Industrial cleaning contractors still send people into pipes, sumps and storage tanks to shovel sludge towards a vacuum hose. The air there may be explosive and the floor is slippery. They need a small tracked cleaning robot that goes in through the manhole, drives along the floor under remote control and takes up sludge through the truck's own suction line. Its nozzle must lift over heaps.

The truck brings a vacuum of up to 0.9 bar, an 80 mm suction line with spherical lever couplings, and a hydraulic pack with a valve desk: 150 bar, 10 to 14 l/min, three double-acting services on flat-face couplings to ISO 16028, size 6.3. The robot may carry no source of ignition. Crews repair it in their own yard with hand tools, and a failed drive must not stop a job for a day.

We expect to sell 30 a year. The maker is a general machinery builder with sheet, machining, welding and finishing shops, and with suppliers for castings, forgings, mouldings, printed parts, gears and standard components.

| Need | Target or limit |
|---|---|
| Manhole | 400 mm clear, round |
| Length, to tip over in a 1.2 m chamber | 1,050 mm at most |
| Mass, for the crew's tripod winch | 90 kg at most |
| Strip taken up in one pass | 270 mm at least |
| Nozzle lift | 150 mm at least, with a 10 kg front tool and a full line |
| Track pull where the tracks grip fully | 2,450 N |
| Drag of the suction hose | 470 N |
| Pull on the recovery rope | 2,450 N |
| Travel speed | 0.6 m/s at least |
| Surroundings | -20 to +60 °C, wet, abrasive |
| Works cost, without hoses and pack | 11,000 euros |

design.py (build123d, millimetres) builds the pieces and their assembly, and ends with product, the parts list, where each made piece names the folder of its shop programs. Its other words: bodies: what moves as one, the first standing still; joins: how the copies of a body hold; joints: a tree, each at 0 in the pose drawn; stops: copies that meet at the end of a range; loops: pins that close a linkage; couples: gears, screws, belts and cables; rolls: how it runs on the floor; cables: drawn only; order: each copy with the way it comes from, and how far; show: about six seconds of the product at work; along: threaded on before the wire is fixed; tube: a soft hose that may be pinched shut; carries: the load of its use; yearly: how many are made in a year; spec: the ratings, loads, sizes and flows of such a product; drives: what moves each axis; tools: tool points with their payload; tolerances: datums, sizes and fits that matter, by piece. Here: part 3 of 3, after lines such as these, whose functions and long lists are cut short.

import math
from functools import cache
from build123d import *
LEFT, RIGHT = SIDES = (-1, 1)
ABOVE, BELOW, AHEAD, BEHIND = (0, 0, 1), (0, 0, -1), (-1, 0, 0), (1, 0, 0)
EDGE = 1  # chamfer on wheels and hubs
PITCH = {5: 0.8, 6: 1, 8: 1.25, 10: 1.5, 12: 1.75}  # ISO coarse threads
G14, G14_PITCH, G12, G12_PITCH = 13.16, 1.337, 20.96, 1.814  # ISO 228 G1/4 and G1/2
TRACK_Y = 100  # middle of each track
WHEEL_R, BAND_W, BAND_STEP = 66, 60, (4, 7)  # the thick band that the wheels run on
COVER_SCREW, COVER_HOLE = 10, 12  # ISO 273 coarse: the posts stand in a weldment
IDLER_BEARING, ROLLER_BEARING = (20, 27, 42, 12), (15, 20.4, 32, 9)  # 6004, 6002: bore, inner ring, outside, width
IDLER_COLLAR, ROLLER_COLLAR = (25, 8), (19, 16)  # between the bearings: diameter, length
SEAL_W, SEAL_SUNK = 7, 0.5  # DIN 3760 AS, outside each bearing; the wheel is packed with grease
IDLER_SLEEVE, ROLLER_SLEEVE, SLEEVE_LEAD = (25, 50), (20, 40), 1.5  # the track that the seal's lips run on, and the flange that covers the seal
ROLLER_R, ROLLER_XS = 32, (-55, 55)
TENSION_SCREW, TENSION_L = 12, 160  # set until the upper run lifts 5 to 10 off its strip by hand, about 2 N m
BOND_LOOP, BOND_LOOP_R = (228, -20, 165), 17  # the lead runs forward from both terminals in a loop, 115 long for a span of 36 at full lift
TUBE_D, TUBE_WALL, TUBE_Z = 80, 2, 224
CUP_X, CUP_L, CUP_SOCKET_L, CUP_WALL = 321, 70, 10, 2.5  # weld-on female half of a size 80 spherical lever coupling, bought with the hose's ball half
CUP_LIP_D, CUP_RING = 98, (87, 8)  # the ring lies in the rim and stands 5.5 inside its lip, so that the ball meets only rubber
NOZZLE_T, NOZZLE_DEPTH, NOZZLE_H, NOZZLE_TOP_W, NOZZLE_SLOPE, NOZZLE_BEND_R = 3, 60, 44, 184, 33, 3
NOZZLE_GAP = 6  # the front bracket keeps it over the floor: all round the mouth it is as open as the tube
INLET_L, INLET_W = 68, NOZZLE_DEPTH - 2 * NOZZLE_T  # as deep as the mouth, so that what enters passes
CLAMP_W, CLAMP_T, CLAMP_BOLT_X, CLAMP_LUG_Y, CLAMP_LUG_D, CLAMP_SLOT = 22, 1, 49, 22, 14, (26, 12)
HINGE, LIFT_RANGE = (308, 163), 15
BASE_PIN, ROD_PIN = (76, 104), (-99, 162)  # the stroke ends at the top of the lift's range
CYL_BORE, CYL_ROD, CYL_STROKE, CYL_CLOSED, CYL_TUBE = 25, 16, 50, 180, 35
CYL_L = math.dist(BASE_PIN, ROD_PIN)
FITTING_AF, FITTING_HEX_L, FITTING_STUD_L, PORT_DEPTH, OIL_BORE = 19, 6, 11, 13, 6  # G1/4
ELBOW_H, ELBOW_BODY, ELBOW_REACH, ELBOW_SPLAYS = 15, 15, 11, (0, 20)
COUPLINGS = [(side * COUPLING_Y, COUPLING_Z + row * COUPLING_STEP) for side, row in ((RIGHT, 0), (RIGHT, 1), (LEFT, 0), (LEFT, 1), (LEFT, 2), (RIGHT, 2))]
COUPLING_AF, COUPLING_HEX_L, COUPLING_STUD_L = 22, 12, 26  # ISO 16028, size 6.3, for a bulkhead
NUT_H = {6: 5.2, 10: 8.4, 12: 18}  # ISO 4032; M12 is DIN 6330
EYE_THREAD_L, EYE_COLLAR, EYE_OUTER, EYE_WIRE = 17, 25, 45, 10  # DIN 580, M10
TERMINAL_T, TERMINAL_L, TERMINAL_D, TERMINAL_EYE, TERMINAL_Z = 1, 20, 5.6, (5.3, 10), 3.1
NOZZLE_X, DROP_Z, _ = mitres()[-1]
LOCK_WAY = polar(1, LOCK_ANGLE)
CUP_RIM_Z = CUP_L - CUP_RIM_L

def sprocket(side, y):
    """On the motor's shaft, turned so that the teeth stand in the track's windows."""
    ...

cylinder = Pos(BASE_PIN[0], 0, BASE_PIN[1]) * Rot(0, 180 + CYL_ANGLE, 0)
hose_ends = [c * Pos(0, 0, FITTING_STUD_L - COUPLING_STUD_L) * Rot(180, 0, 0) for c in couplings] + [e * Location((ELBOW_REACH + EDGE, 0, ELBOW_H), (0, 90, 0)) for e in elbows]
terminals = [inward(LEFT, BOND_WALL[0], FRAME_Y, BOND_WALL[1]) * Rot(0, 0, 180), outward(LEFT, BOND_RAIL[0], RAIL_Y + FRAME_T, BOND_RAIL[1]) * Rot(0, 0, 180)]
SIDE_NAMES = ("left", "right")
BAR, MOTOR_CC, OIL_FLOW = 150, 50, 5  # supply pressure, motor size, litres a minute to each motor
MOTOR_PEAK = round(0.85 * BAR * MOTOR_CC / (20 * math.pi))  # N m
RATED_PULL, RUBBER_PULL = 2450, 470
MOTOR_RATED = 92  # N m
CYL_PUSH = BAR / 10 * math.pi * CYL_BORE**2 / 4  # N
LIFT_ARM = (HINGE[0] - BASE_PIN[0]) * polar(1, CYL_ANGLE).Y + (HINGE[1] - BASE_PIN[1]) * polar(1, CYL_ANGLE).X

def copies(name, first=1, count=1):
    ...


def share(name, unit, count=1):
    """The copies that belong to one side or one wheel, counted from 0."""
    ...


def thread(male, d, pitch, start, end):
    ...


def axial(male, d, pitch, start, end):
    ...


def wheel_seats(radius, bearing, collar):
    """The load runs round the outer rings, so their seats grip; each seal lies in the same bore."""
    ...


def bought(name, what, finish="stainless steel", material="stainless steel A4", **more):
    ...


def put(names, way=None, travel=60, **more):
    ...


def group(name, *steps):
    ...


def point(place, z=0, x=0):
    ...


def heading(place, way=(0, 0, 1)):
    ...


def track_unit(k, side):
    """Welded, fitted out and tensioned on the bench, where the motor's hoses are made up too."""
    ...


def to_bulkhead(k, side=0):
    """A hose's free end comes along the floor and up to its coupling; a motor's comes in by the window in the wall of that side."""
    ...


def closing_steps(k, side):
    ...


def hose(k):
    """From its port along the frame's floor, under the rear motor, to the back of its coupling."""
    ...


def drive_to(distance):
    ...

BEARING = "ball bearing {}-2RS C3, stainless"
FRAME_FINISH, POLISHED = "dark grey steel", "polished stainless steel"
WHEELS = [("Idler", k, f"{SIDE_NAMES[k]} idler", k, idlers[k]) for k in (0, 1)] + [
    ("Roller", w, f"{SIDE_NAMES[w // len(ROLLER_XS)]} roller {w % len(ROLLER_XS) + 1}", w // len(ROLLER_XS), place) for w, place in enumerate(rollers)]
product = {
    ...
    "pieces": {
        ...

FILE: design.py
        **bought("Port elbow", "adjustable hydraulic elbow G1/4 with O-ring x G1/4 with 60 degree cone, 0.4 mm restrictor, 315 bar", grams=55,
                 threads=[axial(True, G14, G14_PITCH, 0, -FITTING_STUD_L), thread(True, G14, G14_PITCH, (ELBOW_REACH, 0, ELBOW_H), (ELBOW_REACH + FITTING_STUD_L + EDGE, 0, ELBOW_H))]),
        **bought("Hose end", "crimped end for hydraulic hose DN5, with G1/4 swivel nut, 350 bar", grams=36, threads=[axial(False, G14, G14_PITCH, 0, FITTING_STUD_L)]),
        **bought("Coupling", "flat-face quick coupling plug ISO 16028 size 6.3, with G1/4 bulkhead stud and 60 degree cone, 315 bar", grams=95, threads=[axial(True, G14, G14_PITCH, 0, -COUPLING_STUD_L)]),
        **bought("Coupler", "flat-face quick coupling socket ISO 16028 size 6.3, with G1/4 bulkhead stud and 60 degree cone, 315 bar", grams=180, threads=[axial(True, G14, G14_PITCH, 0, -COUPLING_STUD_L)]),
        **bought("Coupling nut", "bulkhead lock nut G1/4, 19 across flats", grams=8, threads=[axial(False, G14, G14_PITCH, 0, FITTING_HEX_L)]),
        **bought("Band clamp", "hinge-bolt band clamp 80-85, W5, band 22, for an M8 bolt", POLISHED, grams=120,
                 threads=[thread(False, 8, PITCH[8], (-CLAMP_BOLT_X, CLAMP_LUG_Y - CLAMP_LUG_D / 2, 0), (-CLAMP_BOLT_X, CLAMP_LUG_Y + CLAMP_LUG_D / 2, 0))]),
        **bought("Cup ring", f"ORING {CUP_RING[0]}x{CUP_RING[1]}", "black rubber", "rubber NBR"),
        **{name: entry for kind, number, size, track, grams in (("Idler", 6004, IDLER_BEARING, IDLER_SLEEVE[0], (20, 47, 13)), ("Roller", 6002, ROLLER_BEARING, ROLLER_SLEEVE[0], (9, 22, 7))) for name, entry in {
            **bought(f"{kind} bearing inner", BEARING.format(number), material="stainless steel 440C", grams=grams[0]),
            **bought(f"{kind} bearing outer", BEARING.format(number), material="stainless steel 440C", grams=grams[1]),
            **bought(f"{kind} seal", f"rotary shaft seal {track} x {size[2]} x {SEAL_W}, type AS, nbr, stainless spring", "black rubber", "rubber NBR", grams=grams[2]),
        }.items()},
        **bought("Idler circlip", "bore circlip DIN 472 42 x 1.75, groove 44.5 x 1.85", material="stainless spring steel", grams=5.4, flexible=True),
        **bought("Roller circlip", "bore circlip DIN 472 32 x 1.2, groove 33.7 x 1.3", material="stainless spring steel", grams=2.3, flexible=True),
        **bought("Pin circlip", "shaft circlip DIN 471 16 x 1, groove 15.2 x 1.1", material="stainless spring steel", grams=0.8, flexible=True),
        **bought("Hinge bush", "flanged plain bush 16 x 18 x 17, flange 24, plastic", "dark grey plastic", "filled pa6 with solid lubricant", grams=1.6),
        **bought("Key", "parallel key DIN6885 A 8 x 7 x 32, stainless A4", grams=13),
        **bought("Eye bolt", "eye bolt DIN580 M10, 230 kg, stainless A2", POLISHED, "stainless steel A2", grams=93, threads=[axial(True, COVER_SCREW, PITCH[COVER_SCREW], -EYE_THREAD_L, 0)]),
        **bought("Anchor eye", "high-tensile eye bolt M10, grade 8, 1000 kg along its shank", "zinc steel", "alloy steel, zinc flake", grams=93,
                 threads=[axial(True, COVER_SCREW, PITCH[COVER_SCREW], -EYE_THREAD_L, 0)]),
        **bought("Bond terminal", "bare crimp ring terminal M5, 4-6 mm2", "tin", "copper, tinned", grams=2),
        **bought("Lock nut", "high hexagon nut DIN 6330 M12", grams=23, threads=[axial(False, TENSION_SCREW, PITCH[TENSION_SCREW], 0, NUT_H[TENSION_SCREW])]),
        **bought("Roller washer", "thick washer DIN 7349 M6, 17 x 3", grams=4.6),
        **bought("Shaft washer", "wedge lock washer pair DIN 25201 M8", grams=1.2), **bought("Bond washer", "wedge lock washer pair DIN 25201 M5", grams=0.5),
        **{name: entry for name, what in (
            ("Bracket bolt", "ISO4017 M8x20"), ("Bracket washer", "ISO7089 M8"), ("Nose bolt", "ISO4017 M6x10"), ("Strip screw", "ISO10642 M6x20"), ("Shoe screw", "ISO10642 M6x20"),
            ("Side bolt", "ISO4017 M10x20"), ("Side washer", "ISO7089 M10"), ("Motor screw", "ISO4017 M10x20"), ("Shaft bolt", "ISO4017 M8x25"),
            ("Tension screw", "ISO4017 M12x160"), ("Lock screw", "ISO4762 M6x8"),
            ("Axle bolt", "ISO10642 M10x25"), ("Roller bolt", "ISO4017 M6x16"), ("Clamp bolt", "ISO4762 M8x65"), ("Anchor nut", "ISO4032 M10"),
            ("Earth stud", "ISO4017 M6x25"), ("Earth nut", "ISO4032 M6"), ("Bond screw", "ISO4017 M5x8"),
        ) for entry in bought(name, what).values()},
    },
    "tolerances": {"Idler": wheel_seats(WHEEL_R, IDLER_BEARING, IDLER_COLLAR), "Roller": wheel_seats(ROLLER_R, ROLLER_BEARING, ROLLER_COLLAR)},
    "bodies": {
        "frame": [],
        "tube": ["Suction tube-1", "Upper segment-1", "Lower segment-1", "Elbow spigot-1", "Hose cup-1", "Cup ring-1", *copies("Cradle rail", 1, 2), "Hinge boss-1", *copies("Hinge bush", 1, 2),
                 "Nozzle neck-1", "Nozzle hood-1", *copies("Nozzle cheek", 1, 2), "Nozzle gasket-1", "Band clamp-1", "Clamp bolt-1", "Lock screw-1", "Rod pin-1", *copies("Pin circlip", 5, 2),
                 "Bond washer-2", "Bond terminal-2", "Bond screw-2"],
        "barrel": ["Cylinder barrel-1", *copies("Port elbow", 1, 2), *copies("Hose end", 7, 2)],
        "rod": ["Cylinder rod-1"],
        **{f"{SIDE_NAMES[k]} sprocket": [f"{part}-{k + 1}" for part in ("Motor shaft", "Key", "Sprocket hub", "Sprocket ring", "End washer", "Shaft washer", "Shaft bolt")] for k in (0, 1)},
        **{name: share(kind, w) + share(f"{kind} bearing outer", w, 2) + share(f"{kind} circlip", w, 2) + share(f"{kind} seal", w, 2) for kind, w, name, _, _ in WHEELS},
    },
    "joins": [
        # All welds are TIG, the suction line's with argon backing; the elbow's are polished flush, and the frames' beads are left out
        # Every screw and nut without a lock washer or lock nut goes in with medium thread locker, which also keeps it from galling
        *[[f"Frame wall-{k + 1}", other, "weld"] for k in (0, 1)
          for other in ("Frame floor-1", "Nose plate-1", "Bulkhead-1", *copies("Cross bar", 1, 2), *share("Stub boss", k, 2), *share("Cylinder boss", k))],
        ["Frame floor-1", "Bulkhead-1", "weld"],
        *[[f"{plate}-{k + 1}", bridge, "weld"] for k in (0, 1) for plate in ("Inner plate", "Outer plate") for bridge in share("Bridge", k, 2) + share("Motor bridge", k) + share("Shoe bar", k)],
        *[[f"{one}-{k + 1}", f"{other}-{k + 1}", "weld"] for k in (0, 1) for one, other in (("Motor plate", "Motor bridge"), ("Sprocket ring", "Sprocket hub"))],
        *[[leg, f"Fork bar-{k + 1}", "weld"] for k in (0, 1) for leg in share("Fork leg", k, 2)],
        ["Suction tube-1", "Upper segment-1", "weld"], ["Upper segment-1", "Lower segment-1", "weld"], ["Lower segment-1", "Elbow spigot-1", "weld"],
        ["Suction tube-1", "Hose cup-1", "weld"],
        *[[rail, other, "weld"] for rail in copies("Cradle rail", 1, 2) for other in ("Suction tube-1", "Hinge boss-1")],
        *[["Nozzle hood-1", other, "weld"] for other in ("Nozzle neck-1", *copies("Nozzle cheek", 1, 2))],
        ["Band clamp-1", "Nozzle neck-1", "clamp"], ["Cup ring-1", "Hose cup-1", "snap"],
        *[[bush, "Hinge boss-1", "press"] for bush in copies("Hinge bush", 1, 2)],
        *[[ring, f"{kind}-{w + 1}", "press"] for kind, w, *_ in WHEELS for part in ("bearing outer", "seal") for ring in share(f"{kind} {part}", w, 2)],
        # retaining compound seals each sleeve's seat, and lets go when a worn sleeve is warmed
        *[[ring, f"{kind} axle-{w + 1}", "glue"] for kind, w, *_ in WHEELS for ring in share(f"{kind} sleeve", w, 2)],
    ],
    "joints": [
        *[{"name": f"{SIDE_NAMES[k]} track", "type": "hinge", "on": "frame", "moves": f"{SIDE_NAMES[k]} sprocket", "at": point(sprocket(s, TRACK_Y)), "axis": [0, -1, 0]} for k, s in enumerate(SIDES)],
        *[{"name": name, "type": "hinge", "on": "frame", "moves": name, "at": point(place), "axis": [0, -1, 0]} for _, _, name, _, place in WHEELS],
        {"name": "lift", "type": "hinge", "on": "frame", "moves": "tube", "at": [HINGE[0], 0, HINGE[1]], "axis": [0, 1, 0], "range": [0, LIFT_RANGE]},
        {"name": "cylinder swing", "type": "hinge", "on": "frame", "moves": "barrel", "at": point(cylinder), "axis": [0, 1, 0]},
        {"name": "cylinder stroke", "type": "slide", "on": "barrel", "moves": "rod", "at": [ROD_PIN[0], 0, ROD_PIN[1]], "axis": heading(cylinder, (1, 0, 0)),
         "range": [CYL_CLOSED - CYL_L, CYL_CLOSED + CYL_STROKE - CYL_L]},
    ],
    "loops": [{"between": ["rod", "tube"], "at": [ROD_PIN[0], 0, ROD_PIN[1]], "axis": [0, 1, 0]}],
    "stops": [{"joint": "lift", "at": 0, "between": ["Suction tube-1", "Front bracket-1"]}],
    "couples": [{"follows": name, "drive": f"{SIDE_NAMES[k]} track", "between": [f"{kind}-{w + 1}", f"Sprocket ring-{k + 1}"], "belt": f"Track-{k + 1}"} for kind, w, name, k, _ in WHEELS],
    "rolls": {"along": AHEAD, "wheels": []},
    "drives": [
        # closed valve ports hold each axis; there are no brakes or encoders
        *[{"joint": f"{SIDE_NAMES[k]} track", "by": [f"Motor case-{k + 1}", f"Motor shaft-{k + 1}"], "rated": MOTOR_RATED, "peak": MOTOR_PEAK, "speed": 6000 * OIL_FLOW / MOTOR_CC} for k in (0, 1)],
        {"joint": "lift", "by": ["Cylinder barrel-1", "Cylinder rod-1"], "rated": round(0.8 * CYL_PUSH * LIFT_ARM / 1000), "peak": round(0.9 * CYL_PUSH * LIFT_ARM / 1000), "speed": 9},
    ],
    "tools": [{"on": "Nozzle hood-1", "at": [NOZZLE_X, 0, NOZZLE_GAP], "payload_kg": 10}],  # sludge in the line, or a heavier front tool
    # Supply: oil at 150 bar and 10 to 14 l/min from the power pack, through the valve desk outside the tank, to six ISO 16028 couplings in the bulkhead.
    # The desk holds the spring-centred levers, the relief valves, and the emergency stop that unloads the pump. The robot has no electrics.
    # The umbilical's strain rope is linked to Anchor eye-1, and its hoses are tied to that rope; they plug in between the track lanes, off the floor.
    #   left motor, 5 l/min: Coupling-1, -2, the lower two at +y, to Banjo end-1, -2
    #   right motor, 5 l/min: Coupling-3, -4, the lower two at -y, to Banjo end-3, -4
    #   lift cylinder, 0.8 l/min: Coupling-5 (up) and Coupler-1 (down), the top row, to the restrictor elbows, which also slow its fall if a hose bursts: 1.7 s up, 3.7 s down;
    #     the desk relieves the down line at 40 bar, so that the nozzle can't lever the robot off the floor; as the only socket, that line fits no other hose
    #   earth: the umbilical's lead goes between the nuts of Earth stud-1, and a 6 mm2 lead bridges the hinge from the frame to the suction line
    "cables": [
        *[hose(k) for k in range(len(COUPLINGS))],
        {"d": 4, "finish": "green plastic", "through": [
            ["frame", point(terminals[0], TERMINAL_Z, TERMINAL_L), AHEAD],
            *[["tube", list(Vector(BOND_LOOP) + Vector(side) * BOND_LOOP_R), way] for side, way in ((BELOW, AHEAD), (AHEAD, ABOVE), (ABOVE, BEHIND))],
            ["tube", point(terminals[1], TERMINAL_Z, TERMINAL_L), BEHIND]]},
    ],
    "order": [
        put("Frame floor-1"),
        *[step for k, s in enumerate(SIDES) for step in (
            group(f"{SIDE_NAMES[k]} wall", put(share("Frame wall", k)), put(share("Cylinder boss", k), (0, -s, 0), 20), put(share("Stub boss", k, 2), (0, s, 0), 20)),
            put(f"@{SIDE_NAMES[k]} wall", (0, s, 0), 40))],
        put("Nose plate-1", AHEAD, 30), put("Bulkhead-1", BEHIND, 30), put(copies("Cross bar", 1, 2), (0, LEFT, 0), 120),
        put([*copies("Coupling", 1, len(COUPLINGS) - 1), "Coupler-1"], BEHIND, 40), put(copies("Coupling nut", 1, len(COUPLINGS)), AHEAD, 25),
        *[put(f"Bond {part}-1", path=[[0, 15, 0], [0, 0, 60]]) for part in ("terminal", "washer", "screw")],
        put("Earth stud-1", AHEAD, 30), put("Earth nut-1", BEHIND, 30), put("Earth nut-2", BEHIND, 30),
        put("Anchor eye-1", BEHIND, 30), put("Anchor nut-1", AHEAD, 20),
        put(copies("Nose bolt", 1, 2), AHEAD, 20), put("Front bracket-1", AHEAD, 20), put(copies("Bracket washer", 1, 2), AHEAD, 20), put(copies("Bracket bolt", 1, 2), AHEAD, 30),
        group("cylinder", put(["Cylinder barrel-1", "Cylinder rod-1"]), put(copies("Port elbow", 1, 2), heading(cylinder), 20),
              *[put(share("Hose end", k), heading(hose_ends[k]), PORT_DEPTH) for k in (6, 7)]),
        put("@cylinder", path=[[-40, 0, 0], [0, 0, 160]]), to_bulkhead(4), to_bulkhead(5),
        put("Frame pin-2", (0, LEFT, 0), 90), put("Pin circlip-3", (0, LEFT, 0), 20), put("Pin circlip-4", (0, RIGHT, 0), 20),
        group("suction line", put("Suction tube-1"), put("Upper segment-1", AHEAD, 30), put("Lower segment-1", BELOW, 30), put("Elbow spigot-1", BELOW, 30),
              put("Hose cup-1", BEHIND, 30), put(copies("Cradle rail", 1, 2), BELOW, 30), put("Hinge boss-1", (0, LEFT, 0), 60),
              put("Hinge bush-1", (0, LEFT, 0), 25), put("Hinge bush-2", (0, RIGHT, 0), 25), put("Cup ring-1", BEHIND, 30),
              put("Bond terminal-2", (0, LEFT, 0), 30), put("Bond washer-2", (0, LEFT, 0), 30), put("Bond screw-2", (0, LEFT, 0), 30)),
        put("@suction line", ABOVE, 80),
        put("Frame pin-1", (0, LEFT, 0), 90), put("Rod pin-1", (0, LEFT, 0), 70),
        put(["Pin circlip-1", "Pin circlip-5"], (0, LEFT, 0), 30), put(["Pin circlip-2", "Pin circlip-6"], (0, RIGHT, 0), 30),

        # each unit goes in with its two hoses leading, and their nuts are tightened once it is home; the right one first, for the rear motor passes over its hoses
        *[step for k, s in ((1, RIGHT), (0, LEFT)) for step in (
            track_unit(k, s), to_bulkhead(2 * k + 1, s), to_bulkhead(2 * k, s), put(f"@{SIDE_NAMES[k]} unit", (0, s, 0), 230), put(share("Post", k, 4), (0, s, 0), 110))],
        *[step for k, s in enumerate(SIDES) for step in closing_steps(k, s)],
        group("nozzle", put("Nozzle hood-1"), put(copies("Nozzle cheek", 1, 2), BELOW, 30), put("Nozzle neck-1", ABOVE, 20),
              put("Nozzle gasket-1", ABOVE, 40), put("Band clamp-1", ABOVE, 40), put("Clamp bolt-1", (0, LEFT, 0), 80)),
        put("@nozzle", BELOW, 40), put("Lock screw-1", LOCK_WAY, 20),
    ],
    "show": [
        {"move": drive_to(400), "seconds": 1.2},
        {"move": {"lift": LIFT_RANGE, **drive_to(100)}, "seconds": 1.7},
        {"move": {"lift": 0, **drive_to(500)}, "seconds": 3.7},
    ],
    "carries": [{"on": ["Suction tube-1"], "newtons": 100}],  # the line full of sludge
    "spec": {
        "size": [900, None, None], "grams": 80000,
        "mates": [["Earth stud-1", "M6"]],
        # the truck's vacuum breaker frees a hood that is buried at more than 0.6 bar, where the suction outweighs the lift
        # the truck draws sludge and air through it at up to 0.9 bar of vacuum
        "flows": [{"of": "water", "bar": 1, "in": [NOZZLE_X, 0, NOZZLE_GAP + NOZZLE_T], "out": [CUP_X + CUP_RIM_Z, 0, TUBE_Z], "bore": INLET_W}],
        "loads": [
            {"joint": "left track", "newton_metres": MOTOR_RATED},  # the right side is alike
            {"on": "Anchor eye-1", "newtons": RATED_PULL, "way": BEHIND},  # the umbilical, or the rope that lowers and recovers it
            {"on": "Eye bolt-1", "newtons": 400, "way": ABOVE},  # half of its weight
            {"on": "Hose cup-1", "newtons": RUBBER_PULL, "way": BEHIND},  # dragging the vacuum hose
            {"on": "Nozzle hood-1", "newtons": RUBBER_PULL, "way": BEHIND},  # pushing into sediment
        ],
    },
}
